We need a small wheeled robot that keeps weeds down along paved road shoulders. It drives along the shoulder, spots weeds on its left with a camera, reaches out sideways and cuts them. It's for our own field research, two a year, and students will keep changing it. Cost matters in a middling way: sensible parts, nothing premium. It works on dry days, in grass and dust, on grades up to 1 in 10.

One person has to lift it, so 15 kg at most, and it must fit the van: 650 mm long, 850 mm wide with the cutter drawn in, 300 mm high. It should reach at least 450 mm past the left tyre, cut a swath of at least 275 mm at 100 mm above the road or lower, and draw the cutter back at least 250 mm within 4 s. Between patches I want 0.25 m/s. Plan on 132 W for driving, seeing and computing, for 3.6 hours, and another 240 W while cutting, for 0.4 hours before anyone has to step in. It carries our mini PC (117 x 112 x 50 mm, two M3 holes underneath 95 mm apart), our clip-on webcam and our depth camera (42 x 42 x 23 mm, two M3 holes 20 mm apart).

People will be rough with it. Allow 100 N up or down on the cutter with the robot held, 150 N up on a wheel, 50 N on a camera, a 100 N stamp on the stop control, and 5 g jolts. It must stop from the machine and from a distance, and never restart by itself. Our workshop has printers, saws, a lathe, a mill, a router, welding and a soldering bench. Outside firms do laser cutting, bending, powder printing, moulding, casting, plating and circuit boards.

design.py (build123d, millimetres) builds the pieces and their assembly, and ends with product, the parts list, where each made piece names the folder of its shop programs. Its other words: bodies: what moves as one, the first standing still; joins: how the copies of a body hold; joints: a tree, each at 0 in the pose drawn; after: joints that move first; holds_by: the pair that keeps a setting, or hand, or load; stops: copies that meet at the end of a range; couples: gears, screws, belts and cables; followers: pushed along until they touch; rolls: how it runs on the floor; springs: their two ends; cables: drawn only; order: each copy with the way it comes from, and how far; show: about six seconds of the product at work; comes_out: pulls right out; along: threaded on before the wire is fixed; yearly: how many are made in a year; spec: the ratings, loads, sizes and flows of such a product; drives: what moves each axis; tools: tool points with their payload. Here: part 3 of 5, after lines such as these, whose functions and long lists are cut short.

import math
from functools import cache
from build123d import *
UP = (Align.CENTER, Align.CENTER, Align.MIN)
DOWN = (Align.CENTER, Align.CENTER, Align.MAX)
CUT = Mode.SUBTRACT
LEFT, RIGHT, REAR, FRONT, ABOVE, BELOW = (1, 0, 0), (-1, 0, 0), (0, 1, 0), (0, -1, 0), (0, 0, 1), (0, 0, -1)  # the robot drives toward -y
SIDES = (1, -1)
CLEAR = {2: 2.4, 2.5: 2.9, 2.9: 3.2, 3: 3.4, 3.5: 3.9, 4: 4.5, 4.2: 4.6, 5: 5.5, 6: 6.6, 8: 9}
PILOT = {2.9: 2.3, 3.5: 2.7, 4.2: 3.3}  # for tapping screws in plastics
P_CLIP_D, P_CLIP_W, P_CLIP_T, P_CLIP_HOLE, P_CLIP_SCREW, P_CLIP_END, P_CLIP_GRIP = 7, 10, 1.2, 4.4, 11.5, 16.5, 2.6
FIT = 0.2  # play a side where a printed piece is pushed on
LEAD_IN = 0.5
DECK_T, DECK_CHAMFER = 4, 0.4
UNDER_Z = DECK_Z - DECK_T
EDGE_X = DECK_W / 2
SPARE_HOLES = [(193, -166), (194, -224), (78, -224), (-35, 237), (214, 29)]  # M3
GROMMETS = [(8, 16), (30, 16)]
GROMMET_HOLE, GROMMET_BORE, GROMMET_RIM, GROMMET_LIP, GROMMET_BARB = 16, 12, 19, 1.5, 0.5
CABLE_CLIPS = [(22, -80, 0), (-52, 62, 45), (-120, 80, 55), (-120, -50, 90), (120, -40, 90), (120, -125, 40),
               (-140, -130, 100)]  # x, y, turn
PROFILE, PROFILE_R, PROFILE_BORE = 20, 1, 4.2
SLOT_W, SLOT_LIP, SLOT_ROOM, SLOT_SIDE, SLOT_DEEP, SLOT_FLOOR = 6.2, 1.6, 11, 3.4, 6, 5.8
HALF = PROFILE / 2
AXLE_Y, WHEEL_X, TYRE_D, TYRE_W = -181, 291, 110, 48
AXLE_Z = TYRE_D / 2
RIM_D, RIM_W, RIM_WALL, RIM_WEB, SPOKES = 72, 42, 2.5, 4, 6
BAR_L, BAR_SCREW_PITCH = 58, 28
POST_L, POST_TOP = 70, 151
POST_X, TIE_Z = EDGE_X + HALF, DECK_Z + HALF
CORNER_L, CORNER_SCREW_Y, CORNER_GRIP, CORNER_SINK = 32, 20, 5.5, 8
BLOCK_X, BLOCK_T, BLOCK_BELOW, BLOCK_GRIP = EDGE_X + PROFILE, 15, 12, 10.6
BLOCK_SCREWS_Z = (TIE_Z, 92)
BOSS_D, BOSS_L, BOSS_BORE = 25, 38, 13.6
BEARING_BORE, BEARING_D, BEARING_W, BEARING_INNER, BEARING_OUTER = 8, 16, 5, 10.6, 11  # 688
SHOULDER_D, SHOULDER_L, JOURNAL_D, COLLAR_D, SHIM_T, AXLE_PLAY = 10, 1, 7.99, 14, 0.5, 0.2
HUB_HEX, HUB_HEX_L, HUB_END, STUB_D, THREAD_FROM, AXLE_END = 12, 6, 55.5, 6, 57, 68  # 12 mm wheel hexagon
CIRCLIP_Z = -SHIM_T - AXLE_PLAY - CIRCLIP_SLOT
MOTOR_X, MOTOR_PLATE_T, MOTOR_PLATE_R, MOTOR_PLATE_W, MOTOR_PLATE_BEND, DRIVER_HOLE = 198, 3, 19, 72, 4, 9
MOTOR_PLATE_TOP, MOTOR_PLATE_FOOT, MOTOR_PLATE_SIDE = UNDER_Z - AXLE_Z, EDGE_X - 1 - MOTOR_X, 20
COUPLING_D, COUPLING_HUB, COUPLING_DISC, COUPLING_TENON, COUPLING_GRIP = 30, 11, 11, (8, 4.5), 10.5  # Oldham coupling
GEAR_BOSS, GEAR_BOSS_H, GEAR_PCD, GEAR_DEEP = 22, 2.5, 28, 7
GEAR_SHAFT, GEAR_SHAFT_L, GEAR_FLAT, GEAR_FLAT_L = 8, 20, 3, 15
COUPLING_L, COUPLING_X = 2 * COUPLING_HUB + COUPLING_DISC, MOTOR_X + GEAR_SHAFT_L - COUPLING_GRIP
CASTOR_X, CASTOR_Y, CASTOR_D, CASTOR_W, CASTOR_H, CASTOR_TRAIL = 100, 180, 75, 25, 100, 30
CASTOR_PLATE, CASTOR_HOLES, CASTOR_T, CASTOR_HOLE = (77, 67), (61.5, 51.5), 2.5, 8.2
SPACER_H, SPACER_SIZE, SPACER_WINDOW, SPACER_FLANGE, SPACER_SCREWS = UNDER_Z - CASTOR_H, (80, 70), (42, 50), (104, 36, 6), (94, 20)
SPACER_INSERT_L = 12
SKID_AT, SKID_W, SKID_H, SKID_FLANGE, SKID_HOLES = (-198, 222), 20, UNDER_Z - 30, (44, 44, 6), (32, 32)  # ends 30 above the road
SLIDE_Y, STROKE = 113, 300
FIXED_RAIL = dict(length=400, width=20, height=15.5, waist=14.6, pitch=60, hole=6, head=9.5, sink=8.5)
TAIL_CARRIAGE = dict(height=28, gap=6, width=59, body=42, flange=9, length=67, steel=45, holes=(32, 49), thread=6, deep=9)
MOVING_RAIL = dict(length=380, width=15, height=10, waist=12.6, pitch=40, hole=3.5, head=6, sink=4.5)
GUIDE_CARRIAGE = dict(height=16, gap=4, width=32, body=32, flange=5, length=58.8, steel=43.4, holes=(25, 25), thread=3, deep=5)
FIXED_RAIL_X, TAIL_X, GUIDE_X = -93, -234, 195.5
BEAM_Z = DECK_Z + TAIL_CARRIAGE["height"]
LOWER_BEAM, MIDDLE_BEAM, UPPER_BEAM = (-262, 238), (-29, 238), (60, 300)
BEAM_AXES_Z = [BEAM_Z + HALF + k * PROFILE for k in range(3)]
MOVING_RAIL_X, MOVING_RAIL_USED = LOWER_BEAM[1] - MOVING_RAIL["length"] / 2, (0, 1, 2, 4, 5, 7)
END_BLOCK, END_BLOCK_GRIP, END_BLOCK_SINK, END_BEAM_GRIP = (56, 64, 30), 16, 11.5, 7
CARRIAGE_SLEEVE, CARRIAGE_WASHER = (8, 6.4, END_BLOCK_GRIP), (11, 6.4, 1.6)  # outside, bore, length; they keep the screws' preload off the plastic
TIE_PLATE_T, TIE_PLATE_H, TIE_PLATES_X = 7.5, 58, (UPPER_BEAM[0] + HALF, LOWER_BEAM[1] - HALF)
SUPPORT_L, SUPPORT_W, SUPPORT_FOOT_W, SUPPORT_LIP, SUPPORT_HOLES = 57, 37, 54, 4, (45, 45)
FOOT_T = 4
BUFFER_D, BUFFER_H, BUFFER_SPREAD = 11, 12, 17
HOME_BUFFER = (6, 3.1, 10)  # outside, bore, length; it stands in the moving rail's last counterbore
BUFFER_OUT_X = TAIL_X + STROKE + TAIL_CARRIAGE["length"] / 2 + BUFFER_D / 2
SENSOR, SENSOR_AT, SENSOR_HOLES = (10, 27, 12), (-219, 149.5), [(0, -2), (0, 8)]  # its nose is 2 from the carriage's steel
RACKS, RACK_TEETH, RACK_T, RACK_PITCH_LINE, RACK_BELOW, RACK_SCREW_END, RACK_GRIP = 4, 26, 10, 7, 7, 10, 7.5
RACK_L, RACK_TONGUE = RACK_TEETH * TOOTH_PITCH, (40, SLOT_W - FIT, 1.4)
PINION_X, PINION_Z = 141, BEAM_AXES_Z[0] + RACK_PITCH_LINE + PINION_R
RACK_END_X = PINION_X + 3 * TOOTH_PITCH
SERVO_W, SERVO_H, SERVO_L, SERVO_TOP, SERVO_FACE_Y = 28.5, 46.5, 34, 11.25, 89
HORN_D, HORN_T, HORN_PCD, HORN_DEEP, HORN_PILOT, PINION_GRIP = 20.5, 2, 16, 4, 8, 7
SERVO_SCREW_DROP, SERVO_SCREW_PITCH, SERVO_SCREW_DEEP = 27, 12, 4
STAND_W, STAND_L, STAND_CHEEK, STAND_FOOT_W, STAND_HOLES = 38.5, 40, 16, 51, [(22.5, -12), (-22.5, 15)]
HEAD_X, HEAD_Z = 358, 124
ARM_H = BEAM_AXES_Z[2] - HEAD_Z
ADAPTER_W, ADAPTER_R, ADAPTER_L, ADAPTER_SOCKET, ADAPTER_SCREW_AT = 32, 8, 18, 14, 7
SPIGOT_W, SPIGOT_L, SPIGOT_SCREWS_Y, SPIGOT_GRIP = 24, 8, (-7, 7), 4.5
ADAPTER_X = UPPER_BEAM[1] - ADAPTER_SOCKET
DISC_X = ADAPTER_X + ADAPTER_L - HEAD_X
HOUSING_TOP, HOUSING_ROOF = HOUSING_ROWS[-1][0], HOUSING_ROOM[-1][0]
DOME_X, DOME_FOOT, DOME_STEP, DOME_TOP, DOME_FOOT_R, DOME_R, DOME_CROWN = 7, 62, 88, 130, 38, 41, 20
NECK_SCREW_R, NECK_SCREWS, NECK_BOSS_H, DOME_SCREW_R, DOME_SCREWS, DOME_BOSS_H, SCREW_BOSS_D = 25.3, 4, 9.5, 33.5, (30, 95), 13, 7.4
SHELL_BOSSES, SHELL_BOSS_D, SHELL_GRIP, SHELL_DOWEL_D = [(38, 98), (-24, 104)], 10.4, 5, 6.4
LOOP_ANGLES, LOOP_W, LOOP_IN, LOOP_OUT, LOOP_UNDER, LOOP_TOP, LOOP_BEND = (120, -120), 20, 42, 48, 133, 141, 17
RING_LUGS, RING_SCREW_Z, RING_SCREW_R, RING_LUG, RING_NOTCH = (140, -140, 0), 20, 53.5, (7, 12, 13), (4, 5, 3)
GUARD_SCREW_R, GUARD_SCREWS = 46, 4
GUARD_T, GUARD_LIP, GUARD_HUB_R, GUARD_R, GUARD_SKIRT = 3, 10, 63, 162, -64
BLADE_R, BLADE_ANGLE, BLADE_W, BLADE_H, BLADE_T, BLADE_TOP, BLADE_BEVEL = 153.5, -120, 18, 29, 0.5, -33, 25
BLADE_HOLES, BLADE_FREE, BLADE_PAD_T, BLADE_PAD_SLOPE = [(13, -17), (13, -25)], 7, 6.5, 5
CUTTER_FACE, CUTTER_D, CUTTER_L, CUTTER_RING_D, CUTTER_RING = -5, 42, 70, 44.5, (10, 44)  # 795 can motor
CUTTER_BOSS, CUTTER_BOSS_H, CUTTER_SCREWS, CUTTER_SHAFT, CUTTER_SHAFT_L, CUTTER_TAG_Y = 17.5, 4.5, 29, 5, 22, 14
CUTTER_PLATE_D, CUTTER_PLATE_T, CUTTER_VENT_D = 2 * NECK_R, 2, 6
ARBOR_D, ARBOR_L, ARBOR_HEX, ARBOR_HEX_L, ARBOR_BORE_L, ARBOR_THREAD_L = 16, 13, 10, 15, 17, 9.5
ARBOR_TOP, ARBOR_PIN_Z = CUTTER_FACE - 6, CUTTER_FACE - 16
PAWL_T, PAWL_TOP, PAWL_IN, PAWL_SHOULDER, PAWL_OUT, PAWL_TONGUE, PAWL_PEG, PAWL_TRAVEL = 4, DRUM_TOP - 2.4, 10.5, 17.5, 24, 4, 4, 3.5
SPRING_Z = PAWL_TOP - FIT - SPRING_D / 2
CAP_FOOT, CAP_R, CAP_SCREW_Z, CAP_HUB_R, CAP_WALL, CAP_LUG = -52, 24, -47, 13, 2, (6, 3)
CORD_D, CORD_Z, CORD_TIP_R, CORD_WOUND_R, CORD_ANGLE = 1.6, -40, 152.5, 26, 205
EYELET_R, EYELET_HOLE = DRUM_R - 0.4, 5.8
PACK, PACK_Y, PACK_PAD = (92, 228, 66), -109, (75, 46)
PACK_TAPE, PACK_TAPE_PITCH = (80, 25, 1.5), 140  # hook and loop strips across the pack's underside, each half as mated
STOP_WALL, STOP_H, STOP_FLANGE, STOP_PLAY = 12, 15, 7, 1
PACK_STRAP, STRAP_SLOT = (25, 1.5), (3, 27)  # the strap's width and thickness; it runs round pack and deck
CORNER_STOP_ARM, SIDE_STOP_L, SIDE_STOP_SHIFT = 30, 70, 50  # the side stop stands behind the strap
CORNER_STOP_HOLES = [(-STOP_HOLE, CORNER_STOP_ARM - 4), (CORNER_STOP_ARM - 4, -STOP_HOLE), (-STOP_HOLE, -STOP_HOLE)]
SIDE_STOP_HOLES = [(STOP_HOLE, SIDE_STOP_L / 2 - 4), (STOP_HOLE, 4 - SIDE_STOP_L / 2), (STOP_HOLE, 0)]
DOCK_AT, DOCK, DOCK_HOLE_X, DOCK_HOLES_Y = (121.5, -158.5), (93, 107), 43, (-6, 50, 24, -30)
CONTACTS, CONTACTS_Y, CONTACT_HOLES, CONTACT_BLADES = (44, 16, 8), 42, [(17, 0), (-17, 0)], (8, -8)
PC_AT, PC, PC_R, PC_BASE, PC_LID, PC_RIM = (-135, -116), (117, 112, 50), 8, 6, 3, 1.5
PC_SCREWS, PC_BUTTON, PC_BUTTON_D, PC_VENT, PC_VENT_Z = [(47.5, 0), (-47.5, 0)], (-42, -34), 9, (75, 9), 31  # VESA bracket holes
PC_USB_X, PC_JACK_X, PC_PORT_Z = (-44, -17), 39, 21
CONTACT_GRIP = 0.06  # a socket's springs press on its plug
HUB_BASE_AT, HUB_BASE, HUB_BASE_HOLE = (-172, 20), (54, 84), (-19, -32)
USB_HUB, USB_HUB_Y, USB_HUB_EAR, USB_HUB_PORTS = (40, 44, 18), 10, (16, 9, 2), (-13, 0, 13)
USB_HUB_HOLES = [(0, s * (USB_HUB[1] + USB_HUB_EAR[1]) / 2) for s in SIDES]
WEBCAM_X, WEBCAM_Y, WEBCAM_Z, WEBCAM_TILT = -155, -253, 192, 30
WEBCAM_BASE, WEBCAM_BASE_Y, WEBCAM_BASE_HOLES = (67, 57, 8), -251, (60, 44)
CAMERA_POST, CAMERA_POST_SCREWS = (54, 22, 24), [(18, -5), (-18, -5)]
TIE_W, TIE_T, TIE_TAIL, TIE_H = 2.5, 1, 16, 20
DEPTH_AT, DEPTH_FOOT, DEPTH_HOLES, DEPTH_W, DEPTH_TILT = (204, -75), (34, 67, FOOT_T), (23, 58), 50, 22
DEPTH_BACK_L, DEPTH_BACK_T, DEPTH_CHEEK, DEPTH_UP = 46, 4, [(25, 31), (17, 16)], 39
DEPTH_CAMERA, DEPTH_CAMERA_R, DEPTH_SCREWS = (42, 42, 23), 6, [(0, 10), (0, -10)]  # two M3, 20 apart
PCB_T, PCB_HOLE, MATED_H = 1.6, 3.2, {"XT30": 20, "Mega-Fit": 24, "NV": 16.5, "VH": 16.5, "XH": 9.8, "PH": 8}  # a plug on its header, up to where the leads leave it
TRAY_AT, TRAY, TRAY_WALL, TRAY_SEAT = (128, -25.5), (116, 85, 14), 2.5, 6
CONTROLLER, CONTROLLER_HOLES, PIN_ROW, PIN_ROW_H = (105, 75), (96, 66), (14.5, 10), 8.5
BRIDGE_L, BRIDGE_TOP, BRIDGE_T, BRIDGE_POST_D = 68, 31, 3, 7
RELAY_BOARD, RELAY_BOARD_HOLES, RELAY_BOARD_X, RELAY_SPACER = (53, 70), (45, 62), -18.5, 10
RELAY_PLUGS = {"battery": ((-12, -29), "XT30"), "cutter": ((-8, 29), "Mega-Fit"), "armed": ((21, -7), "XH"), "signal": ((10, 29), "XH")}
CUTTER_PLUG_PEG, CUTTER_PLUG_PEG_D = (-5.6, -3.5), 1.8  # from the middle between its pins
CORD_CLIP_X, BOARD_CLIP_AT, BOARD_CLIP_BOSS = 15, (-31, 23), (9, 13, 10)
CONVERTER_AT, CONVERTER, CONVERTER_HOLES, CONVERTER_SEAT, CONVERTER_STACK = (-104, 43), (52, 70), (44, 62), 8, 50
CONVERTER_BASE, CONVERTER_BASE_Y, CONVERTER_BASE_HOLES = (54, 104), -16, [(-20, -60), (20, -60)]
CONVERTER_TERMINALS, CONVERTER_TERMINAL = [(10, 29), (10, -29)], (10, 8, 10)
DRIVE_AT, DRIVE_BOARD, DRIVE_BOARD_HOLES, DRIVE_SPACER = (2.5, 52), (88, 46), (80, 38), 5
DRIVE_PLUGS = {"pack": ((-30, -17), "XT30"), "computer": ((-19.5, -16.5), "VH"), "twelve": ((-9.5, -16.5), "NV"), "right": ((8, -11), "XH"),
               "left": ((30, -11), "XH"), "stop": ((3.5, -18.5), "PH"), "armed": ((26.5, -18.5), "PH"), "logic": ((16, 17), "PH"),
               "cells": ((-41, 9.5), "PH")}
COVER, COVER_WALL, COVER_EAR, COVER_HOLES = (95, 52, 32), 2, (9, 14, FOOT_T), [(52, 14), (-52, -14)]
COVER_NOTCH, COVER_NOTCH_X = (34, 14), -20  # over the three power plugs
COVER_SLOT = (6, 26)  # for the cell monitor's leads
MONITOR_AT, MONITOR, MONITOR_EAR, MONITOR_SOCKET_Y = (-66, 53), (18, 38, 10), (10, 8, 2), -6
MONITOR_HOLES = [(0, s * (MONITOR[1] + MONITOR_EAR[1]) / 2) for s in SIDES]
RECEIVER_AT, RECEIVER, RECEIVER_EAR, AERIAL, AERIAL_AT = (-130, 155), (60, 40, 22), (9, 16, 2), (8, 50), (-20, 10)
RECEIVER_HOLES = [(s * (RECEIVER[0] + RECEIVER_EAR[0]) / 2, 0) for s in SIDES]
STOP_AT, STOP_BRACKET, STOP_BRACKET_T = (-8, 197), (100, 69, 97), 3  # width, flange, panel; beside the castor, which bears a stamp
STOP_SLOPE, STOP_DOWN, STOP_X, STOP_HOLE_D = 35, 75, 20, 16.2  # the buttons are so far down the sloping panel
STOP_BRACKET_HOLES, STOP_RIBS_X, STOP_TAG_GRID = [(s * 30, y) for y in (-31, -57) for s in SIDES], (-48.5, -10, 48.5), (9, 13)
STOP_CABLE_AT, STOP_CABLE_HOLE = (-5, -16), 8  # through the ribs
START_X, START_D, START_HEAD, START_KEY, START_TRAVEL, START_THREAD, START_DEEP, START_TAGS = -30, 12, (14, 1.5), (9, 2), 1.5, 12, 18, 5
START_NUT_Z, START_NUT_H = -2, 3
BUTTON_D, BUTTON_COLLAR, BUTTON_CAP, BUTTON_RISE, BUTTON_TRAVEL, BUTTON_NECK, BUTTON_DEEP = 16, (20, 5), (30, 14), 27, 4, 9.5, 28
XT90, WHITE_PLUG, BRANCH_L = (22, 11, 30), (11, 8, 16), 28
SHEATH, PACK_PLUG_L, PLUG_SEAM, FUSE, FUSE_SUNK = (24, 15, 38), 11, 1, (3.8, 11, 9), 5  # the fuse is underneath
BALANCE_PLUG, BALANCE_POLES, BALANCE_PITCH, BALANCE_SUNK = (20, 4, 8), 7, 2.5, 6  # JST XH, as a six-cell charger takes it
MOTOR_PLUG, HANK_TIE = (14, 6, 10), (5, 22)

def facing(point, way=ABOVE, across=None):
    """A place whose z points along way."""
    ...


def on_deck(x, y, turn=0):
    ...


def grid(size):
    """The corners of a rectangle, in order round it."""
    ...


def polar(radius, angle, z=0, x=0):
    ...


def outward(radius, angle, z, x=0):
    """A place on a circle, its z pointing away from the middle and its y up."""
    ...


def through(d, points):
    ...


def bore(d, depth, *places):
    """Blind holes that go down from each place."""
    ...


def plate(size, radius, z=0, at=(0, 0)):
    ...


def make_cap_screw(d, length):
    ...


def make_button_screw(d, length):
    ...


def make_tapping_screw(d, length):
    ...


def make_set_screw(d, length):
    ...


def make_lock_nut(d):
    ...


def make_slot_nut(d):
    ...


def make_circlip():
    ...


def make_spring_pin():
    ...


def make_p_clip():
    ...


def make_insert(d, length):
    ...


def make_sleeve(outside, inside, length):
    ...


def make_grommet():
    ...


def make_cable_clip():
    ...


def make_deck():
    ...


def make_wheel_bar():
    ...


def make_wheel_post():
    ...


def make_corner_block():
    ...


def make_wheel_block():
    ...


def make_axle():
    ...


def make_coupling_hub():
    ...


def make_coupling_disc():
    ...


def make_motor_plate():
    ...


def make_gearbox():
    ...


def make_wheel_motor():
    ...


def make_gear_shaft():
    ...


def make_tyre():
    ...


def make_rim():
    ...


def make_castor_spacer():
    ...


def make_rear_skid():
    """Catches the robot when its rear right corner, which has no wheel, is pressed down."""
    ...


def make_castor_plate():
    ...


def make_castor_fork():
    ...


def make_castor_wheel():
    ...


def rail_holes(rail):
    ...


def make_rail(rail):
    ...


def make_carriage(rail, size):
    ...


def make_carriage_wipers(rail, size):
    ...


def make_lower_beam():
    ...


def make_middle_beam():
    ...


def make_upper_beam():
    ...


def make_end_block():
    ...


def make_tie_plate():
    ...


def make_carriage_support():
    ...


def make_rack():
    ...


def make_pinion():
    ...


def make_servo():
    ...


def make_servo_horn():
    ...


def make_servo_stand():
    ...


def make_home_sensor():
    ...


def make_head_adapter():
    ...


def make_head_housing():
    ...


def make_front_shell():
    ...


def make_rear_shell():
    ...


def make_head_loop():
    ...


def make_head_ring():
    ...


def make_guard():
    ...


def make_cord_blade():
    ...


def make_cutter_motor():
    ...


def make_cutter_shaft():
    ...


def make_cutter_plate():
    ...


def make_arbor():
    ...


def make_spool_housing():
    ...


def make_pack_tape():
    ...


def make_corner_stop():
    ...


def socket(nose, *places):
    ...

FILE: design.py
def make_board_bridge():
    middle, under = (BRIDGE_L - TRAY[0]) / 2, BRIDGE_TOP - BRIDGE_T
    posts, bosses = grid(CONTROLLER_HOLES)[2:], [(x + RELAY_BOARD_X, y) for x, y in grid(RELAY_BOARD_HOLES)]
    with BuildPart() as bridge:
        extrude(plate((BRIDGE_L, TRAY[1]), 2, BRIDGE_TOP, (middle, 0)), TRAY[2] - BRIDGE_TOP)
        with Locations((middle + TRAY_WALL, 0, under)):
            Box(BRIDGE_L, TRAY[1] - 2 * TRAY_WALL, BRIDGE_TOP, align=DOWN, mode=CUT)
        with Locations(*[(x, y, under) for x, y in posts]):
            Cylinder(BRIDGE_POST_D / 2, under - TRAY_SEAT - PCB_T, align=DOWN)
        with Locations(*[(x, y, under) for x, y in bosses]):
            Cylinder(BRIDGE_POST_D / 2 + LEAD_IN, 6, align=DOWN)
        with Locations((BOARD_CLIP_AT[0] + P_CLIP_SCREW, TRAY[1] / 2, under)):
            Box(*BOARD_CLIP_BOSS, align=(Align.CENTER, Align.MAX, Align.MAX))
        bore(PILOT[4.2], BOARD_CLIP_BOSS[1], BOARD_CLIP_SEAT * Location((P_CLIP_SCREW, 0, 0)))
        through(CLEAR[3], posts)
        through(PILOT[2.9], bosses)
    return bridge.part


def circuit_board(size, holes):
    with BuildPart() as board:
        extrude(plate(size, 1), PCB_T)
        through(PCB_HOLE, grid(holes))
    return board.part


def make_relay_board():
    with BuildPart() as board:
        add(circuit_board(RELAY_BOARD, RELAY_BOARD_HOLES))
        with Locations(RELAY_PLUGS["cutter"][0]):
            through(CUTTER_PLUG_PEG_D, [CUTTER_PLUG_PEG])
    return board.part


def make_drive_board():
    return circuit_board(DRIVE_BOARD, DRIVE_BOARD_HOLES)

def make_drive_cover():
    with BuildPart() as cover:
        extrude(plate(COVER, 2), COVER[2])
        with Locations((0, -COVER_WALL, 0)):  # open toward the pack, where the leads go in
            Box(COVER[0] - 2 * COVER_WALL, COVER[1], COVER[2] - COVER_WALL, align=UP, mode=CUT)
        extrude(plate((COVER_NOTCH[0], 2 * COVER_NOTCH[1]), 3, COVER[2], (COVER_NOTCH_X, -COVER[1] / 2)), -COVER_WALL, mode=CUT)
        with Locations((-COVER[0] / 2, DRIVE_PLUGS["cells"][0][1], 0)):
            Box(2 * COVER_WALL, *COVER_SLOT, align=UP, mode=CUT)
        with Locations(*COVER_HOLES):
            Box(COVER_EAR[0] + 1, *COVER_EAR[1:], align=UP)
        through(CLEAR[3], COVER_HOLES)
        with Locations((0, COVER[1] / 2, COVER[2] / 2)):
            with GridLocations(8, 0, 9, 1):
                Box(3, 3 * COVER_WALL, COVER[2] / 2, mode=CUT)  # vents
    return cover.part


def make_converter_base():
    with BuildPart() as base:
        extrude(plate(CONVERTER_BASE, 2, at=(0, CONVERTER_BASE_Y)), FOOT_T)
        with Locations(*grid(CONVERTER_HOLES)):
            Cylinder(4.5, CONVERTER_SEAT, align=UP)
        bore(4, 6, *[(x, y, CONVERTER_SEAT) for x, y in grid(CONVERTER_HOLES)])
        through(CLEAR[3], CONVERTER_BASE_HOLES)
    return base.part


def make_converter():
    with BuildPart() as board:
        extrude(plate(CONVERTER, 1), PCB_T)
        through(PCB_HOLE, grid(CONVERTER_HOLES))
        extrude(plate((19, 30), 3, PCB_T, (-11, -1)), 14)  # shielded choke
    return board.part


def make_converter_terminals():
    with BuildPart() as terminals:
        with Locations(*[(x, y, PCB_T) for x, y in CONVERTER_TERMINALS]):
            Box(*CONVERTER_TERMINAL, align=UP)
        bore(3, 2, *[(x + s * 2.5, y, PCB_T + CONVERTER_TERMINAL[2]) for x, y in CONVERTER_TERMINALS for s in SIDES])
        with Locations(*[(x - 10, y, PCB_T) for x, y in grid((8, 52))]):
            Cylinder(3.5, 9, align=UP)  # capacitors
    return terminals.part


def make_converter_sink():
    with BuildPart() as sink:
        with Locations((16, 2, PCB_T)):
            Box(17, 24, 14, align=UP)
        with Locations((16, 2, PCB_T + 3)):
            with GridLocations(4, 0, 4, 1):
                Box(2.6, 24, 14, align=UP, mode=CUT)
    return sink.part


def make_stop_bracket():
    """Its panel slopes out from under the deck, so that the stop button's whole head stands behind the rear edge and faces a foot or a palm."""
    wide, flange, panel = STOP_BRACKET
    t = STOP_BRACKET_T
    with BuildPart() as bracket:
        Box(wide, flange, FOOT_T, align=(Align.CENTER, Align.MAX, Align.MAX))
        with Locations(STOP_PANEL):
            Box(wide, panel, t, align=(Align.CENTER, Align.MIN, Align.MAX))
        tip = (STOP_PANEL * Location((0, panel, -t))).position
        with BuildSketch(*[Plane.YZ.offset(x) for x in STOP_RIBS_X]):
            Polygon((0, -1), (-flange, -1), (-flange, -FOOT_T), (tip.Y, tip.Z), align=None)
        extrude(amount=t / 2, both=True)
        through(CLEAR[4], STOP_BRACKET_HOLES)
        bore(STOP_HOLE_D, t, STOP_SEAT)
        bore(START_D + FIT, t, START_SEAT)
        bore(STOP_CABLE_HOLE, t, *[facing((x + t / 2, *STOP_CABLE_AT), LEFT) for x in STOP_RIBS_X[:2]])
    return bracket.part


def make_stop_receiver():
    with BuildPart() as receiver:
        extrude(plate(RECEIVER, 3), RECEIVER[2])
        chamfer(receiver.edges().group_by(Axis.Z)[-1], 1)
        extrude(plate((RECEIVER[0] + 2 * RECEIVER_EAR[0], RECEIVER_EAR[1]), 3), RECEIVER_EAR[2])
        through(CLEAR[3], RECEIVER_HOLES)
        with Locations((*AERIAL_AT, RECEIVER[2])):
            Cylinder(AERIAL[0] / 2, AERIAL[1], align=UP)
        fillet(receiver.edges().group_by(Axis.Z)[-1], 2)
    return receiver.part


def make_cell_monitor():
    with BuildPart() as monitor:
        extrude(plate(MONITOR, 2), MONITOR[2])
        chamfer(monitor.edges().group_by(Axis.Z)[-1], LEAD_IN)
        extrude(plate((MONITOR_EAR[0], MONITOR[1] + 2 * MONITOR_EAR[1]), 3), MONITOR_EAR[2])
        through(CLEAR[3], MONITOR_HOLES)
        socket((*BALANCE_PLUG[:2], BALANCE_SUNK), MONITOR_SOCKET)
    return monitor.part


def make_start_body():
    with BuildPart() as body:
        Cylinder(START_HEAD[0] / 2, START_HEAD[1], align=UP)
        chamfer(body.edges().group_by(Axis.Z)[-1], 0.8)
        Cylinder(START_D / 2, START_THREAD, align=DOWN)
        Cylinder(START_D / 2 - 1, START_DEEP, align=DOWN)
        with Locations(*[(s * START_TAGS / 2, 0, -START_DEEP) for s in SIDES]):
            Box(0.5, 2.2, START_TAGS, align=DOWN)
        bore(START_KEY[0] + FIT, START_HEAD[1] + 1 + START_TRAVEL, (0, 0, START_HEAD[1]))
    return body.part


def make_start_key():
    with BuildPart() as key:
        with Locations((0, 0, -1)):
            Cylinder(START_KEY[0] / 2, 1 + START_HEAD[1] + START_KEY[1], align=UP)
        fillet(key.edges().group_by(Axis.Z)[-1], 0.25)
    return key.part


def make_start_nut():
    with BuildPart() as nut:
        with BuildSketch(Plane.XY.offset(START_NUT_Z)):
            RegularPolygon(START_HEAD[0] / 2, 6, major_radius=False)
            Circle(START_D / 2 + 0.04, mode=CUT)
        extrude(amount=-START_NUT_H)
    return nut.part


def make_stop_body():
    with BuildPart() as body:
        Cylinder(BUTTON_COLLAR[0] / 2, BUTTON_COLLAR[1], align=UP)
        fillet(body.edges().group_by(Axis.Z)[-1], 1.2)
        Cylinder(BUTTON_D / 2, BUTTON_NECK, align=DOWN)
        bore(13.4, BUTTON_TRAVEL + 1, (0, 0, BUTTON_COLLAR[1]))
    return body.part


def make_stop_head():
    with BuildPart() as head:
        with Locations((0, 0, BUTTON_RISE)):
            Cylinder(BUTTON_CAP[0] / 2, BUTTON_CAP[1], align=DOWN)
        fillet(head.edges().group_by(Axis.Z)[-1], BUTTON_CAP[1] / 2)
        with Locations((0, 0, BUTTON_TRAVEL)):
            Cylinder(6.55, BUTTON_RISE - BUTTON_CAP[1], align=UP)
    return head.part


def make_stop_contacts():
    with BuildPart() as contacts:
        extrude(plate((BUTTON_COLLAR[0],) * 2, 2, -BUTTON_NECK), BUTTON_NECK - BUTTON_DEEP)
        with Locations(*[(x, y, -BUTTON_DEEP) for x, y in grid(STOP_TAG_GRID)]):
            Box(2.8, 0.5, 6, align=DOWN)
    return contacts.part


@cache
def make_lead_plug(size, seam=True):
    """A mated pair of keyed two-pole plugs, along z."""
    with BuildPart() as plug:
        Box(*size, align=UP)
        chamfer(plug.edges().filter_by(Axis.Z).group_by(Axis.X)[-1], size[1] / 3)
        if seam:
            with BuildSketch(Plane.XY.offset(size[2] / 3)):
                Rectangle(size[0], size[1])
                Rectangle(size[0] - 1, size[1] - 1, mode=CUT)
            extrude(amount=0.6, mode=CUT)
    return plug.part


def make_plug_sheath():
    with BuildPart() as sheath:
        add(make_lead_plug(SHEATH))
        with Locations(FUSE_SEAT):
            Box(FUSE[0] - CONTACT_GRIP, *FUSE[1:], align=UP, mode=CUT)
    return sheath.part


def make_pack_fuse():
    with BuildPart() as fuse:
        Box(*FUSE, align=UP)
        chamfer(fuse.edges().group_by(Axis.Z)[0], LEAD_IN)
    return fuse.part


def make_hank_tie():
    with BuildPart() as tie:
        with BuildSketch():
            SlotOverall(HANK_TIE[1] + 2 * TIE_T, HANK_TIE[0] + 2 * TIE_T)
            SlotOverall(HANK_TIE[1], HANK_TIE[0], mode=CUT)
        extrude(amount=TIE_W / 2, both=True)
        with Locations((0, HANK_TIE[0] / 2 + 2.5, 0)):
            Box(5, 4, 4)
    return tie.part


# ================================================================ Where everything sits

def on_axle(side, x):
    """On the wheel axis, z outward and y up."""
    return facing((side * x, AXLE_Y, AXLE_Z), (side, 0, 0), (0, side, 0))


def at(place, points, z=0):
    return [place * Location((p[0], p[1], z)) for p in points]


def beneath(place, points, z=0):
    return [place * facing((p[0], p[1], z), BELOW) for p in points]


def nuts_for(screws, grip):
    """The slot nut under each screw, whose x lies along the slot."""
    return [screw * Location((0, 0, -grip - SLOT_LIP)) for screw in screws]


def plan_of(*places):
    return [(round(p.position.X, 2), round(p.position.Y, 2)) for p in places]


def rise(z):
    return Location((0, 0, z))


DECK = on_deck(0, 0)

# Wheel corners
BARS = [facing((s * (EDGE_X - HALF), AXLE_Y - HALF, TIE_Z), REAR, LEFT) for s in SIDES]
POSTS = [Location((s * POST_X, AXLE_Y, POST_TOP - POST_L)) for s in SIDES]
CORNERS = [facing((s * EDGE_X, AXLE_Y + HALF, TIE_Z), (0, 0, s), (s, 0, 0)) for s in SIDES]
BRACES = [facing((s * EDGE_X, AXLE_Y, UNDER_Z - MOTOR_PLATE_T), (0, -s, 0), (-s, 0, 0)) for s in SIDES]  # hold the posts' feet
BLOCKS, MOTORS, COUPLINGS = ([on_axle(s, x) for s in SIDES] for x in (BLOCK_X, MOTOR_X, COUPLING_X))
BEARINGS = [block * rise(z) for block in BLOCKS for z in (0, BOSS_L - BEARING_W)]
CORNER_SEATS = [facing((HALF, CORNER_GRIP, 0), REAR, ABOVE), facing((CORNER_GRIP, CORNER_SCREW_Y, 0), LEFT, REAR)]
BLOCK_SEATS = [facing((0, z - AXLE_Z, BLOCK_GRIP), ABOVE, slot) for z, slot in zip(BLOCK_SCREWS_Z, (LEFT, REAR))]
GEAR_HOLES = [polar(GEAR_PCD / 2, 45 + 90 * k) for k in range(4)]
MOTOR_PLATE_HOLES = [(k * BAR_SCREW_PITCH, EDGE_X - HALF - MOTOR_X) for k in (-1, 0, 1)]  # one plate serves both sides
MOTOR_PLATE_FLANK = [polar(MOTOR_PLATE_R, -20)[:2], (MOTOR_PLATE_W / 2, MOTOR_PLATE_TOP - MOTOR_PLATE_SIDE)]
BAR_SCREWS = [facing((s * (EDGE_X - HALF), AXLE_Y + BAR_SCREW_PITCH, UNDER_Z - MOTOR_PLATE_T), BELOW, REAR) for s in SIDES]
BRACE_BOLTS = [brace * CORNER_SEATS[0] for brace in BRACES]
CORNER_SCREWS = [corner * seat for corner in CORNERS for seat in CORNER_SEATS] + [brace * CORNER_SEATS[1] for brace in BRACES]
TIE_BOLTS, BLOCK_SCREWS = ([block * seat for block in BLOCKS] for seat in BLOCK_SEATS)
GEAR_SCREWS = [screw for motor in MOTORS for screw in at(motor, GEAR_HOLES, MOTOR_PLATE_T)]
COUPLING_HUBS = [hub for coupling in COUPLINGS for hub in (coupling, coupling * facing((0, 0, COUPLING_L), BELOW, FRONT))]
COUPLING_SEAT = facing((COUPLING_D / 2, 0, COUPLING_HUB / 2), LEFT)
COUPLING_SCREWS = [hub * facing((GEAR_FLAT + 10, 0, COUPLING_HUB / 2), LEFT) for hub in COUPLING_HUBS]
WHEEL_NUTS = [block * rise(HUB_END + RIM_WEB) for block in BLOCKS]

# Castor
SPACER = facing((CASTOR_X, CASTOR_Y, UNDER_Z), BELOW, LEFT)
CASTOR = Location((CASTOR_X, CASTOR_Y, CASTOR_H))
CASTOR_HUB_AT = (CASTOR_X, CASTOR_Y + CASTOR_TRAIL, CASTOR_D / 2)
SPACER_BOLTS = at(SPACER, grid(SPACER_SCREWS), SPACER_FLANGE[2])
CASTOR_INSERTS, CASTOR_BOLTS = (at(SPACER, grid(CASTOR_HOLES), SPACER_H + z) for z in (0, CASTOR_T))
SKID_PLACE = facing((*SKID_AT, UNDER_Z), BELOW, LEFT)
SKID_BOLTS = at(SKID_PLACE, grid(SKID_HOLES), SKID_FLANGE[2])

# Slide
RAIL, TAIL, SUPPORT = (on_deck(x, SLIDE_Y) for x in (FIXED_RAIL_X, TAIL_X, GUIDE_X))
ARM_RAIL, GUIDE = (facing((x, SLIDE_Y, BEAM_Z), BELOW, LEFT) for x in (MOVING_RAIL_X, GUIDE_X))
BEAMS = [facing((beam[0], SLIDE_Y, z), LEFT, REAR) for beam, z in zip((LOWER_BEAM, MIDDLE_BEAM, UPPER_BEAM), BEAM_AXES_Z)]
END = Location((TAIL_X, SLIDE_Y, BEAM_Z))
RAIL_POINTS = [(x, 0) for x in rail_holes(FIXED_RAIL)]
RAIL_SCREWS = at(RAIL, RAIL_POINTS[1:], FIXED_RAIL["height"] - FIXED_RAIL["sink"])
BUFFERS = [on_deck(BUFFER_OUT_X, SLIDE_Y + s * BUFFER_SPREAD) for s in SIDES]
RAIL_NUTS = beneath(DECK, plan_of(*RAIL_SCREWS, *BUFFERS), -DECK_T)
BUFFER_SCREWS = [buffer * rise(BUFFER_H) for buffer in BUFFERS]
ARM_RAIL_GRIP = MOVING_RAIL["height"] - MOVING_RAIL["sink"]
ARM_RAIL_SCREWS = at(ARM_RAIL, [(rail_holes(MOVING_RAIL)[k], 0) for k in MOVING_RAIL_USED], ARM_RAIL_GRIP)
HOME_STOP = ARM_RAIL * Location((rail_holes(MOVING_RAIL)[-1], 0, ARM_RAIL_GRIP))
HOME_STOP_SCREW = HOME_STOP * rise(HOME_BUFFER[2])
GUIDE_SCREWS = beneath(SUPPORT, grid(GUIDE_CARRIAGE["holes"]), -DECK_T)
END_BLOCK_SEATS = at(Location(), grid(TAIL_CARRIAGE["holes"]), END_BLOCK_GRIP)
END_BEAM_SEATS = at(Location(), [(s * TAIL_CARRIAGE["holes"][0] / 2, 0) for s in SIDES], PROFILE + END_BEAM_GRIP)
CARRIAGE_WASHERS, END_SCREWS = ([END * seat for seat in seats] for seats in (END_BLOCK_SEATS, END_BEAM_SEATS))
CARRIAGE_SLEEVES, CARRIAGE_SCREWS = ([washer * rise(z) for washer in CARRIAGE_WASHERS] for z in (-END_BLOCK_GRIP, CARRIAGE_WASHER[2]))
TIE_PLATES = [facing((x, SLIDE_Y + HALF, BEAM_AXES_Z[1]), REAR, RIGHT) for x in TIE_PLATES_X]
TIE_PLATE_HOLES = [(0, z - BEAM_AXES_Z[1]) for z in BEAM_AXES_Z]
TIE_SCREWS = [screw for tie in TIE_PLATES for screw in at(tie, TIE_PLATE_HOLES, TIE_PLATE_T)]
CORD_CLIP = facing((CORD_CLIP_X, SLIDE_Y + HALF, BEAM_AXES_Z[1]), REAR, LEFT)  # takes the coiled cord's pull
CORD_CLIP_SCREW = CORD_CLIP * Location((P_CLIP_SCREW, 0, P_CLIP_GRIP))
RACK_PLACES = [facing((RACK_END_X - (k + 0.5) * RACK_L, SLIDE_Y - HALF, BEAM_AXES_Z[0]), FRONT, LEFT) for k in range(RACKS)]
RACK_SEATS = at(Location(), [(s * (RACK_L / 2 - RACK_SCREW_END), 0) for s in SIDES], RACK_GRIP)
RACK_SCREWS = [rack * seat for rack in RACK_PLACES for seat in RACK_SEATS]
SERVO = facing((PINION_X, SERVO_FACE_Y, PINION_Z), REAR, RIGHT)
PINION = SERVO * rise(HORN_T)
HORN_HOLES = [polar(HORN_PCD / 2, 90 * k) for k in range(4)]
PINION_SEATS = at(Location(), HORN_HOLES, PINION_GRIP)
PINION_SCREWS = [PINION * seat for seat in PINION_SEATS]
SERVO_SEATS = [facing((s * SERVO_W / 2, -SERVO_SCREW_DROP, (t * SERVO_SCREW_PITCH - SERVO_L) / 2), (s, 0, 0)) for s in SIDES for t in SIDES]
SERVO_SCREWS = [SERVO * seat * rise((STAND_W - SERVO_W) / 2) for seat in SERVO_SEATS]
STAND_PLACE = on_deck(PINION_X, SERVO_FACE_Y + 1 - STAND_L / 2)
SENSOR_PLACE = on_deck(*SENSOR_AT)
SENSOR_SCREWS = at(SENSOR_PLACE, SENSOR_HOLES, SENSOR[2])

# Cutter head
HEAD = Location((HEAD_X, SLIDE_Y, HEAD_Z))
ROTOR = HEAD * Rotation(0, 0, CORD_ANGLE)
ADAPTER = facing((ADAPTER_X, SLIDE_Y, BEAM_AXES_Z[2]), LEFT, REAR)
ADAPTER_GRIP = 4.5
ADAPTER_SEATS = [facing(polar(HALF + ADAPTER_GRIP, angle, ADAPTER_SCREW_AT), polar(1, angle), BELOW) for angle in (0, 90, 180)]
ADAPTER_SCREWS = [ADAPTER * seat for seat in ADAPTER_SEATS]
SPIGOT_SEATS = [facing((DISC_X + SPIGOT_L + SPIGOT_GRIP, y, ARM_H), LEFT) for y in SPIGOT_SCREWS_Y]
LOOP_SEATS = [facing(polar((LOOP_IN + LOOP_OUT) / 2, angle, HOUSING_ROOF, DOME_X), BELOW) for angle in LOOP_ANGLES]
RING_SEATS = [outward(RING_SCREW_R, angle, RING_SCREW_Z) for angle in RING_LUGS]
GUARD_SEATS = [facing(polar(GUARD_SCREW_R, (k + 0.25) * 360 / GUARD_SCREWS, -GUARD_T), BELOW) for k in range(GUARD_SCREWS)]
SHELL_SEATS = [facing((x, -SHELL_GRIP, z), FRONT) for x, z in SHELL_BOSSES]
NECK_HOLES = [polar(NECK_SCREW_R, (k + 0.5) * 360 / NECK_SCREWS) for k in range(NECK_SCREWS)]
DOME_HOLES = [polar(DOME_SCREW_R, s * angle) for angle in DOME_SCREWS for s in SIDES]
DOME_SEATS = beneath(Location(), DOME_HOLES, HOUSING_ROOF)
NECK_BOLTS, DOME_BOLTS = beneath(HEAD, NECK_HOLES, CUTTER_FACE - CUTTER_PLATE_T), beneath(HEAD, DOME_HOLES, HOUSING_ROOF)
BLADE = facing(polar(BLADE_R, BLADE_ANGLE, BLADE_TOP), polar(-1, BLADE_ANGLE), polar(1, BLADE_ANGLE - 90))  # where the cord enters the guard
BLADE_SEATS = at(BLADE, BLADE_HOLES, BLADE_T)
SPIGOT_SCREWS, LOOP_SCREWS, RING_SCREWS, GUARD_BOLTS, SHELL_SCREWS, BLADE_SCREWS = (
    [HEAD * seat for seat in seats] for seats in (SPIGOT_SEATS, LOOP_SEATS, RING_SEATS, GUARD_SEATS, SHELL_SEATS, BLADE_SEATS))
CUTTER_HOLES = [(0, s * CUTTER_SCREWS / 2) for s in SIDES]
CUTTER_VENTS = [polar(CUTTER_SCREWS / 2 + 1, angle)[:2] for angle in (30, -30, 150, -150)]
CUTTER_BOLTS = beneath(HEAD, CUTTER_HOLES, CUTTER_FACE - CUTTER_PLATE_T)
ARBOR_PIN = facing((ARBOR_D / 2, 0, ARBOR_PIN_Z), LEFT, REAR)
EYELET = ROTOR * facing((EYELET_R, 0, CORD_Z), LEFT)
PAWL = ROTOR * facing((0, 0, 0), REAR, RIGHT)
PAWL_SPRING = ROTOR * facing((-PAWL_SHOULDER, 0, SPRING_Z), RIGHT)
CAP_SCREW = ROTOR * facing((0, 0, CAP_SCREW_Z), BELOW)

# Batteries, computer, cameras and boards
HOOK_TAPES = [on_deck(0, PACK_Y + s * PACK_TAPE_PITCH / 2) for s in SIDES]
LOOP_TAPES = [place * rise(PACK_TAPE[2]) for place in HOOK_TAPES]
PACK_PLACE = on_deck(0, PACK_Y) * rise(2 * PACK_TAPE[2])
STRAP_SLOTS = [(s * (PACK[0] + STRAP_SLOT[0] - 1) / 2, PACK_Y) for s in SIDES]
CORNER_STOPS = [on_deck(-PACK[0] / 2 - STOP_PLAY, PACK_Y - s * (PACK[1] / 2 + STOP_PLAY), turn) for s, turn in ((1, 0), (-1, -90))]
SIDE_STOP = on_deck(PACK[0] / 2 + STOP_PLAY, PACK_Y + SIDE_STOP_SHIFT)
DOCK_PLACE = on_deck(*DOCK_AT)
DOCK_SCREWS = at(DOCK_PLACE, [(s * DOCK_HOLE_X, y) for s in SIDES for y in DOCK_HOLES_Y[:2]], FOOT_T)
CONTACTS_PLACE = DOCK_PLACE * Location((0, CONTACTS_Y, FOOT_T))
COMPUTER = on_deck(*PC_AT)
PC_PORTS = [facing((x, PC[1] / 2, PC_PORT_Z), REAR, LEFT) for x in PC_USB_X]
PC_JACK = facing((PC_JACK_X, PC[1] / 2, PC_PORT_Z), REAR)
COMPUTER_SCREWS = beneath(COMPUTER, PC_SCREWS, -DECK_T)
HUB_BASE_PLACE = on_deck(*HUB_BASE_AT)
USB_HUB_PLACE = HUB_BASE_PLACE * Location((0, USB_HUB_Y, FOOT_T))
HUB_PORTS = [facing((-USB_HUB[0] / 2, y, USB_HUB[2] / 2), RIGHT, ABOVE) for y in USB_HUB_PORTS]
USB_PLUGS = [COMPUTER * port for port in PC_PORTS] + [USB_HUB_PLACE * port for port in HUB_PORTS[::2]]
USB_HUB_SCREWS = at(USB_HUB_PLACE, USB_HUB_HOLES, USB_HUB_EAR[2])
WEBCAM_BASE_PLACE = on_deck(WEBCAM_X, WEBCAM_BASE_Y)
CAMERA_POST_PLACE = WEBCAM_BASE_PLACE * rise(WEBCAM_BASE[2])
WEBCAM_PLACE = Location((WEBCAM_X, WEBCAM_Y, WEBCAM_Z), (WEBCAM_TILT, 0, 0))
POST_SCREWS = beneath(WEBCAM_BASE_PLACE, CAMERA_POST_SCREWS)
DEPTH_PLACE = on_deck(*DEPTH_AT)
DEPTH_SEAT = Location((1 - DEPTH_FOOT[0] / 2, 0, DEPTH_FOOT[2]), (0, 90 + DEPTH_TILT, 0)) * Location((-DEPTH_UP, 0, DEPTH_BACK_T))
DEPTH_EYE = DEPTH_PLACE * DEPTH_SEAT
DEPTH_PORT = facing((-13, DEPTH_CAMERA[1] / 2, 9), REAR, ABOVE)
DEPTH_BOLTS = beneath(DEPTH_EYE, DEPTH_SCREWS, -DEPTH_BACK_T)
TRAY_PLACE = on_deck(*TRAY_AT)
CONTROLLER_PLACE = TRAY_PLACE * rise(TRAY_SEAT)
CONTROLLER_PORT = facing((CONTROLLER[0] / 2, 0, PCB_T + 2.5), LEFT, REAR)
MICRO_PLUGS = [CONTROLLER_PLACE * CONTROLLER_PORT, DEPTH_EYE * DEPTH_PORT]
BRIDGE_SCREWS = at(TRAY_PLACE, grid(CONTROLLER_HOLES)[2:], BRIDGE_TOP)
RELAY_PLACE = TRAY_PLACE * Location((RELAY_BOARD_X, 0, BRIDGE_TOP + RELAY_SPACER))
RELAY_SPACERS, RELAY_SCREWS = (at(RELAY_PLACE, grid(RELAY_BOARD_HOLES), z) for z in (-RELAY_SPACER, PCB_T))
BOARD_CLIP_SEAT = facing((BOARD_CLIP_AT[0], TRAY[1] / 2, BOARD_CLIP_AT[1]), REAR, LEFT)
BOARD_CLIP = TRAY_PLACE * BOARD_CLIP_SEAT
BOARD_CLIP_SCREW = BOARD_CLIP * Location((P_CLIP_SCREW, 0, P_CLIP_GRIP))
CONVERTER_PLACE = on_deck(*CONVERTER_AT)
CONVERTERS = [CONVERTER_PLACE * rise(CONVERTER_SEAT + k * (PCB_T + CONVERTER_STACK)) for k in range(2)]
CONVERTER_INSERTS = at(CONVERTERS[0], grid(CONVERTER_HOLES))
CONVERTER_STANDOFFS, CONVERTER_SCREWS = (at(board, grid(CONVERTER_HOLES), PCB_T) for board in CONVERTERS)
COVER_PLACE = on_deck(*DRIVE_AT)

DRIVE_PLACE = COVER_PLACE * rise(DRIVE_SPACER)
DRIVE_SPACERS, DRIVE_SCREWS = at(COVER_PLACE, grid(DRIVE_BOARD_HOLES)), at(DRIVE_PLACE, grid(DRIVE_BOARD_HOLES), PCB_T)
STOP_PLACE = Location((*STOP_AT, UNDER_Z))
STOP_PANEL = Rotation(-STOP_SLOPE, 0, 0)
STOP_SEAT, START_SEAT = at(STOP_PANEL, [(x, STOP_DOWN) for x in (STOP_X, START_X)])
BUTTON, START = STOP_PLACE * STOP_SEAT, STOP_PLACE * START_SEAT
BUTTON_OUT, BUTTON_IN = tuple(Plane(BUTTON).z_dir), tuple(-Plane(BUTTON).z_dir)
RECEIVER_PLACE = facing((*RECEIVER_AT, UNDER_Z), BELOW, LEFT)
MONITOR_PLACE, MONITOR_SOCKET = on_deck(*MONITOR_AT), facing((0, MONITOR_SOCKET_Y, MONITOR[2]), ABOVE, REAR)
RECEIVER_SCREWS, MONITOR_SCREWS = at(RECEIVER_PLACE, RECEIVER_HOLES, RECEIVER_EAR[2]), at(MONITOR_PLACE, MONITOR_HOLES, MONITOR_EAR[2])
STOP_SCREWS = beneath(STOP_PLACE, STOP_BRACKET_HOLES, -FOOT_T)
DECK_SCREWS = (at(SUPPORT, grid(SUPPORT_HOLES)[::2], FOOT_T) + at(STAND_PLACE, STAND_HOLES, FOOT_T)
               + at(CORNER_STOPS[0], CORNER_STOP_HOLES[:2], FOOT_T) + at(CORNER_STOPS[1], CORNER_STOP_HOLES[::2], FOOT_T)
               + at(SIDE_STOP, SIDE_STOP_HOLES[:2], FOOT_T) + at(HUB_BASE_PLACE, [HUB_BASE_HOLE], FOOT_T)
               + at(CONVERTER_PLACE, CONVERTER_BASE_HOLES, FOOT_T) + at(DEPTH_PLACE, grid(DEPTH_HOLES)[1::2], DEPTH_FOOT[2])
               + at(COVER_PLACE, COVER_HOLES, COVER_EAR[2]))
LONG_DECK_SCREWS = (at(CONTACTS_PLACE, CONTACT_HOLES, FOOT_T) + at(WEBCAM_BASE_PLACE, grid(WEBCAM_BASE_HOLES)[1:3], WEBCAM_BASE[2])
                    + at(CONTROLLER_PLACE, grid(CONTROLLER_HOLES)[:2], PCB_T))

# Plugs that hang in the leads
PACK_PLUG = facing((-28, 11, 212), polar(1, 194), polar(1, 104))
SHEATH_PLACE = PACK_PLUG * rise(PACK_PLUG_L + PLUG_SEAM)
FUSE_SEAT = facing((XT90[0] / 4, SHEATH[1] / 2 - FUSE_SUNK, 2 * SHEATH[2] / 3), REAR, LEFT)
PACK_FUSE = SHEATH_PLACE * FUSE_SEAT
MAIN_PLUG = SHEATH_PLACE * rise(SHEATH[2] + PLUG_SEAM)
# The converters' leads have no plugs on their way; here they run straight
BRANCHES = [facing((-138, -8, 202), polar(1, 170), (0.12, 0.68, 0.72)), facing((-133, -6, 184), polar(1, 192), polar(1, 102)),
            facing((-55, 15, 187), polar(1, 215), polar(1, 125)), facing((108, 42, 182), polar(1, 80), polar(1, 170))]
HEAD_PLUG = facing((293, 118, 261), polar(1, -12), polar(1, 78))
BALANCE_PLACE = MONITOR_PLACE * MONITOR_SOCKET * rise(-BALANCE_SUNK)
MOTOR_PLUG_PLACE = facing((-258, -54, 130), polar(1, 230), polar(1, 140))
HANK_TIE_PLACE = facing((-266, -96, 139), REAR, BELOW)

# The deck's holes, by diameter
DECK_CUT = {CLEAR[4]: plan_of(*BAR_SCREWS, *BRACE_BOLTS), CLEAR[5]: plan_of(*RAIL_SCREWS, *BUFFERS), GROMMET_HOLE: GROMMETS}
DECK_DRILLED = {CLEAR[3]: plan_of(*GUIDE_SCREWS, *COMPUTER_SCREWS)}
DECK_TAPPED = {3: SPARE_HOLES + plan_of(*DECK_SCREWS, *LONG_DECK_SCREWS, *DOCK_SCREWS, *SENSOR_SCREWS, *USB_HUB_SCREWS, *BRIDGE_SCREWS,
                                        *DRIVE_SPACERS, *RECEIVER_SCREWS, *MONITOR_SCREWS),
               4: plan_of(*STOP_SCREWS, *SPACER_BOLTS, *SKID_BOLTS)}

# Slot nuts
BAR_NUTS = (nuts_for(BAR_SCREWS, MOTOR_PLATE_T + DECK_T) + nuts_for(BRACE_BOLTS, CORNER_GRIP + MOTOR_PLATE_T + DECK_T)
            + nuts_for(TIE_BOLTS, BLOCK_GRIP + PROFILE) + nuts_for(CORNER_SCREWS[1:4:2], CORNER_GRIP))
POST_NUTS = nuts_for(BLOCK_SCREWS, BLOCK_GRIP) + nuts_for(CORNER_SCREWS[0:4:2] + CORNER_SCREWS[4:], CORNER_GRIP)
BEAM_NUTS = (nuts_for(TIE_SCREWS, TIE_PLATE_T) + nuts_for(END_SCREWS, END_BEAM_GRIP) + nuts_for(ADAPTER_SCREWS, ADAPTER_GRIP)
             + nuts_for([CORD_CLIP_SCREW], P_CLIP_GRIP))
RACK_NUTS = nuts_for(RACK_SCREWS, RACK_GRIP) + nuts_for([*ARM_RAIL_SCREWS, HOME_STOP], ARM_RAIL_GRIP)

if __name__ == "__main__":
    wheel_bar, wheel_post, corner_block, wheel_block = make_wheel_bar(), make_wheel_post(), make_corner_block(), make_wheel_block()
    axle, motor_plate, tyre, rim, p_clip = make_axle(), make_motor_plate(), make_tyre(), make_rim(), make_p_clip()
    circlip, coupling_hub, coupling_disc = make_circlip(), make_coupling_hub(), make_coupling_disc()
    gearbox, wheel_motor, gear_shaft = make_gearbox(), make_wheel_motor(), make_gear_shaft()
    tie_plate, rack, corner_stop, grommet, cable_clip = make_tie_plate(), make_rack(), make_corner_stop(), make_grommet(), make_cable_clip()
    converter, terminals, sink, pack_tape = make_converter(), make_converter_terminals(), make_converter_sink(), make_pack_tape()
    assembly = Compound(children=[
        DECK * make_deck(),  # Deck-1
        *[on_deck(*point) * grommet for point in GROMMETS],  # Grommet
        *[facing((x, y, UNDER_Z), BELOW, polar(1, turn)) * cable_clip for x, y, turn in CABLE_CLIPS],  # Cable clip
        *[place * p_clip for place in (CORD_CLIP, BOARD_CLIP)],  # Cord clip
        CORD_CLIP_SCREW * make_button_screw(4, 8),  # Cord clip screw-1
        BOARD_CLIP_SCREW * make_tapping_screw(4.2, 13),  # Board clip screw-1
        *[place * wheel_bar for place in BARS],  # Wheel bar
        *[place * wheel_post for place in POSTS],  # Wheel post
        *[place * corner_block for place in CORNERS + BRACES],  # Corner block
        *[place * wheel_block for place in BLOCKS],  # Wheel block
        *[place * make_sleeve(BEARING_D, BEARING_OUTER, BEARING_W) for place in BEARINGS],  # Bearing outer ring
        *[place * make_sleeve(BEARING_INNER, BEARING_BORE, BEARING_W) for place in BEARINGS],  # Bearing inner ring
        *[place * axle for place in BLOCKS],  # Axle
        *[place * rise(-SHIM_T) * make_sleeve(SHOULDER_D, BEARING_BORE + 0.1, SHIM_T) for place in BLOCKS],  # Axle shim
        *[place * rise(CIRCLIP_Z) * circlip for place in BLOCKS],  # Circlip
        *[place * coupling_hub for place in COUPLING_HUBS],  # Coupling hub
        *[place * rise(COUPLING_L / 2) * coupling_disc for place in COUPLINGS],  # Coupling disc
        *[on_axle(s, WHEEL_X) * rim for s in SIDES],  # Rim
        *[on_axle(1, s * WHEEL_X) * tyre for s in SIDES],  # Tyre
        *[place * make_lock_nut(6) for place in WHEEL_NUTS],  # Wheel nut
        *[place * motor_plate for place in MOTORS],  # Motor plate
        *[place * gearbox for place in MOTORS],  # Gearbox
        *[place * wheel_motor for place in MOTORS],  # Wheel motor
        *[place * gear_shaft for place in MOTORS],  # Gear shaft
        *[place * make_slot_nut(4) for place in BAR_NUTS],  # Bar nut
        *[place * make_slot_nut(4) for place in POST_NUTS],  # Post nut
        *[place * make_cap_screw(4, 12) for place in BAR_SCREWS],  # Bar screw
        *[place * make_cap_screw(4, 18) for place in BRACE_BOLTS],  # Brace bolt
        *[place * make_cap_screw(4, 10) for place in CORNER_SCREWS],  # Corner screw
        *[place * make_cap_screw(4, 35) for place in TIE_BOLTS],  # Post bolt
        *[place * make_cap_screw(4, 16) for place in BLOCK_SCREWS],  # Block screw
        *[place * make_cap_screw(3, 8) for place in GEAR_SCREWS],  # Gearbox screw
        *[place * make_set_screw(4, 10) for place in COUPLING_SCREWS],  # Coupling set screw
        SPACER * make_castor_spacer(),  # Castor spacer-1
        CASTOR * make_castor_plate(),  # Castor plate-1
        CASTOR * Rotation(0, 0, -90) * make_castor_fork(),  # Castor fork-1
        facing(CASTOR_HUB_AT, LEFT) * make_castor_wheel(),  # Castor wheel-1
        *[place * make_insert(8, SPACER_INSERT_L) for place in CASTOR_INSERTS],  # Castor insert
        *[place * make_cap_screw(8, 14) for place in CASTOR_BOLTS],  # Castor bolt
        *[place * make_cap_screw(4, 10) for place in SPACER_BOLTS],  # Spacer screw
        SKID_PLACE * make_rear_skid(),  # Rear skid-1
        *[place * make_cap_screw(4, 10) for place in SKID_BOLTS],  # Skid screw
        RAIL * make_rail(FIXED_RAIL),  # Fixed rail-1
        TAIL * make_carriage(FIXED_RAIL, TAIL_CARRIAGE),  # Tail carriage-1
        TAIL * make_carriage_wipers(FIXED_RAIL, TAIL_CARRIAGE),  # Tail wipers-1
        *[place * make_cap_screw(5, 20) for place in RAIL_SCREWS],  # Rail screw
        *[place * make_lock_nut(5) for place in RAIL_NUTS],  # Rail nut
        *[place * make_sleeve(BUFFER_D, 5.2, BUFFER_H) for place in BUFFERS],  # Buffer
        *[place * make_cap_screw(5, 25) for place in BUFFER_SCREWS],  # Buffer screw
        HOME_STOP * make_sleeve(*HOME_BUFFER),  # Home buffer-1
        HOME_STOP_SCREW * make_cap_screw(3, 20),  # Home buffer screw-1
        SENSOR_PLACE * make_home_sensor(),  # Home sensor-1
        *[place * make_cap_screw(3, 16) for place in SENSOR_SCREWS],  # Sensor screw
        SUPPORT * make_carriage_support(),  # Carriage support-1
        GUIDE * make_carriage(MOVING_RAIL, GUIDE_CARRIAGE),  # Guide carriage-1
        GUIDE * make_carriage_wipers(MOVING_RAIL, GUIDE_CARRIAGE),  # Guide wipers-1
        *[place * make_cap_screw(3, 20) for place in GUIDE_SCREWS],  # Guide screw
        ARM_RAIL * make_rail(MOVING_RAIL),  # Moving rail-1
        *[place * make_cap_screw(3, 10) for place in ARM_RAIL_SCREWS],  # Moving rail screw
        BEAMS[0] * make_lower_beam(),  # Lower beam-1
        BEAMS[1] * make_middle_beam(),  # Middle beam-1
        BEAMS[2] * make_upper_beam(),  # Upper beam-1
        *[place * make_slot_nut(4) for place in BEAM_NUTS],  # Beam nut
        *[place * make_slot_nut(3) for place in RACK_NUTS],  # Small beam nut
        *[place * tie_plate for place in TIE_PLATES],  # Tie plate
        *[place * make_cap_screw(4, 12) for place in TIE_SCREWS],  # Tie screw
        END * make_end_block(),  # End block-1
        *[place * make_sleeve(*CARRIAGE_SLEEVE) for place in CARRIAGE_SLEEVES],  # Carriage sleeve
        *[place * make_sleeve(*CARRIAGE_WASHER) for place in CARRIAGE_WASHERS],  # Carriage washer
        *[place * make_cap_screw(6, 25) for place in CARRIAGE_SCREWS],  # Carriage screw
        *[place * make_button_screw(4, 12) for place in END_SCREWS],  # End screw
        *[place * rack for place in RACK_PLACES],  # Rack
        *[place * make_button_screw(3, 12) for place in RACK_SCREWS],  # Rack screw
        STAND_PLACE * make_servo_stand(),  # Servo stand-1
        SERVO * make_servo(),  # Servo-1
        SERVO * make_servo_horn(),  # Servo horn-1
        PINION * make_pinion(),  # Pinion-1
        *[place * make_cap_screw(2, 10) for place in PINION_SCREWS],  # Pinion screw
        *[place * make_cap_screw(2.5, 8) for place in SERVO_SCREWS],  # Servo screw
        ADAPTER * make_head_adapter(),  # Head adapter-1
        *[place * make_button_screw(4, 10) for place in ADAPTER_SCREWS],  # Adapter screw
        HEAD * make_head_housing(),  # Head housing-1
        HEAD * make_front_shell(),  # Front shell-1
        HEAD * make_rear_shell(),  # Rear shell-1
        HEAD * Location((DOME_X, 0, 0)) * make_head_loop(),  # Head loop-1
        HEAD * make_head_ring(),  # Head ring-1
        HEAD * make_guard(),  # Guard-1
        HEAD * BLADE * make_cord_blade(),  # Cord blade-1
        HEAD * rise(CUTTER_FACE) * make_cutter_motor(),  # Cutter motor-1
        ROTOR * rise(CUTTER_FACE) * make_cutter_shaft(),  # Cutter shaft-1
        HEAD * rise(CUTTER_FACE - CUTTER_PLATE_T) * make_cutter_plate(),  # Cutter plate-1
        ROTOR * make_arbor(),  # Arbor-1
        ROTOR * ARBOR_PIN * make_spring_pin(),  # Arbor pin-1
        ROTOR * make_spool_housing(),  # Spool housing-1
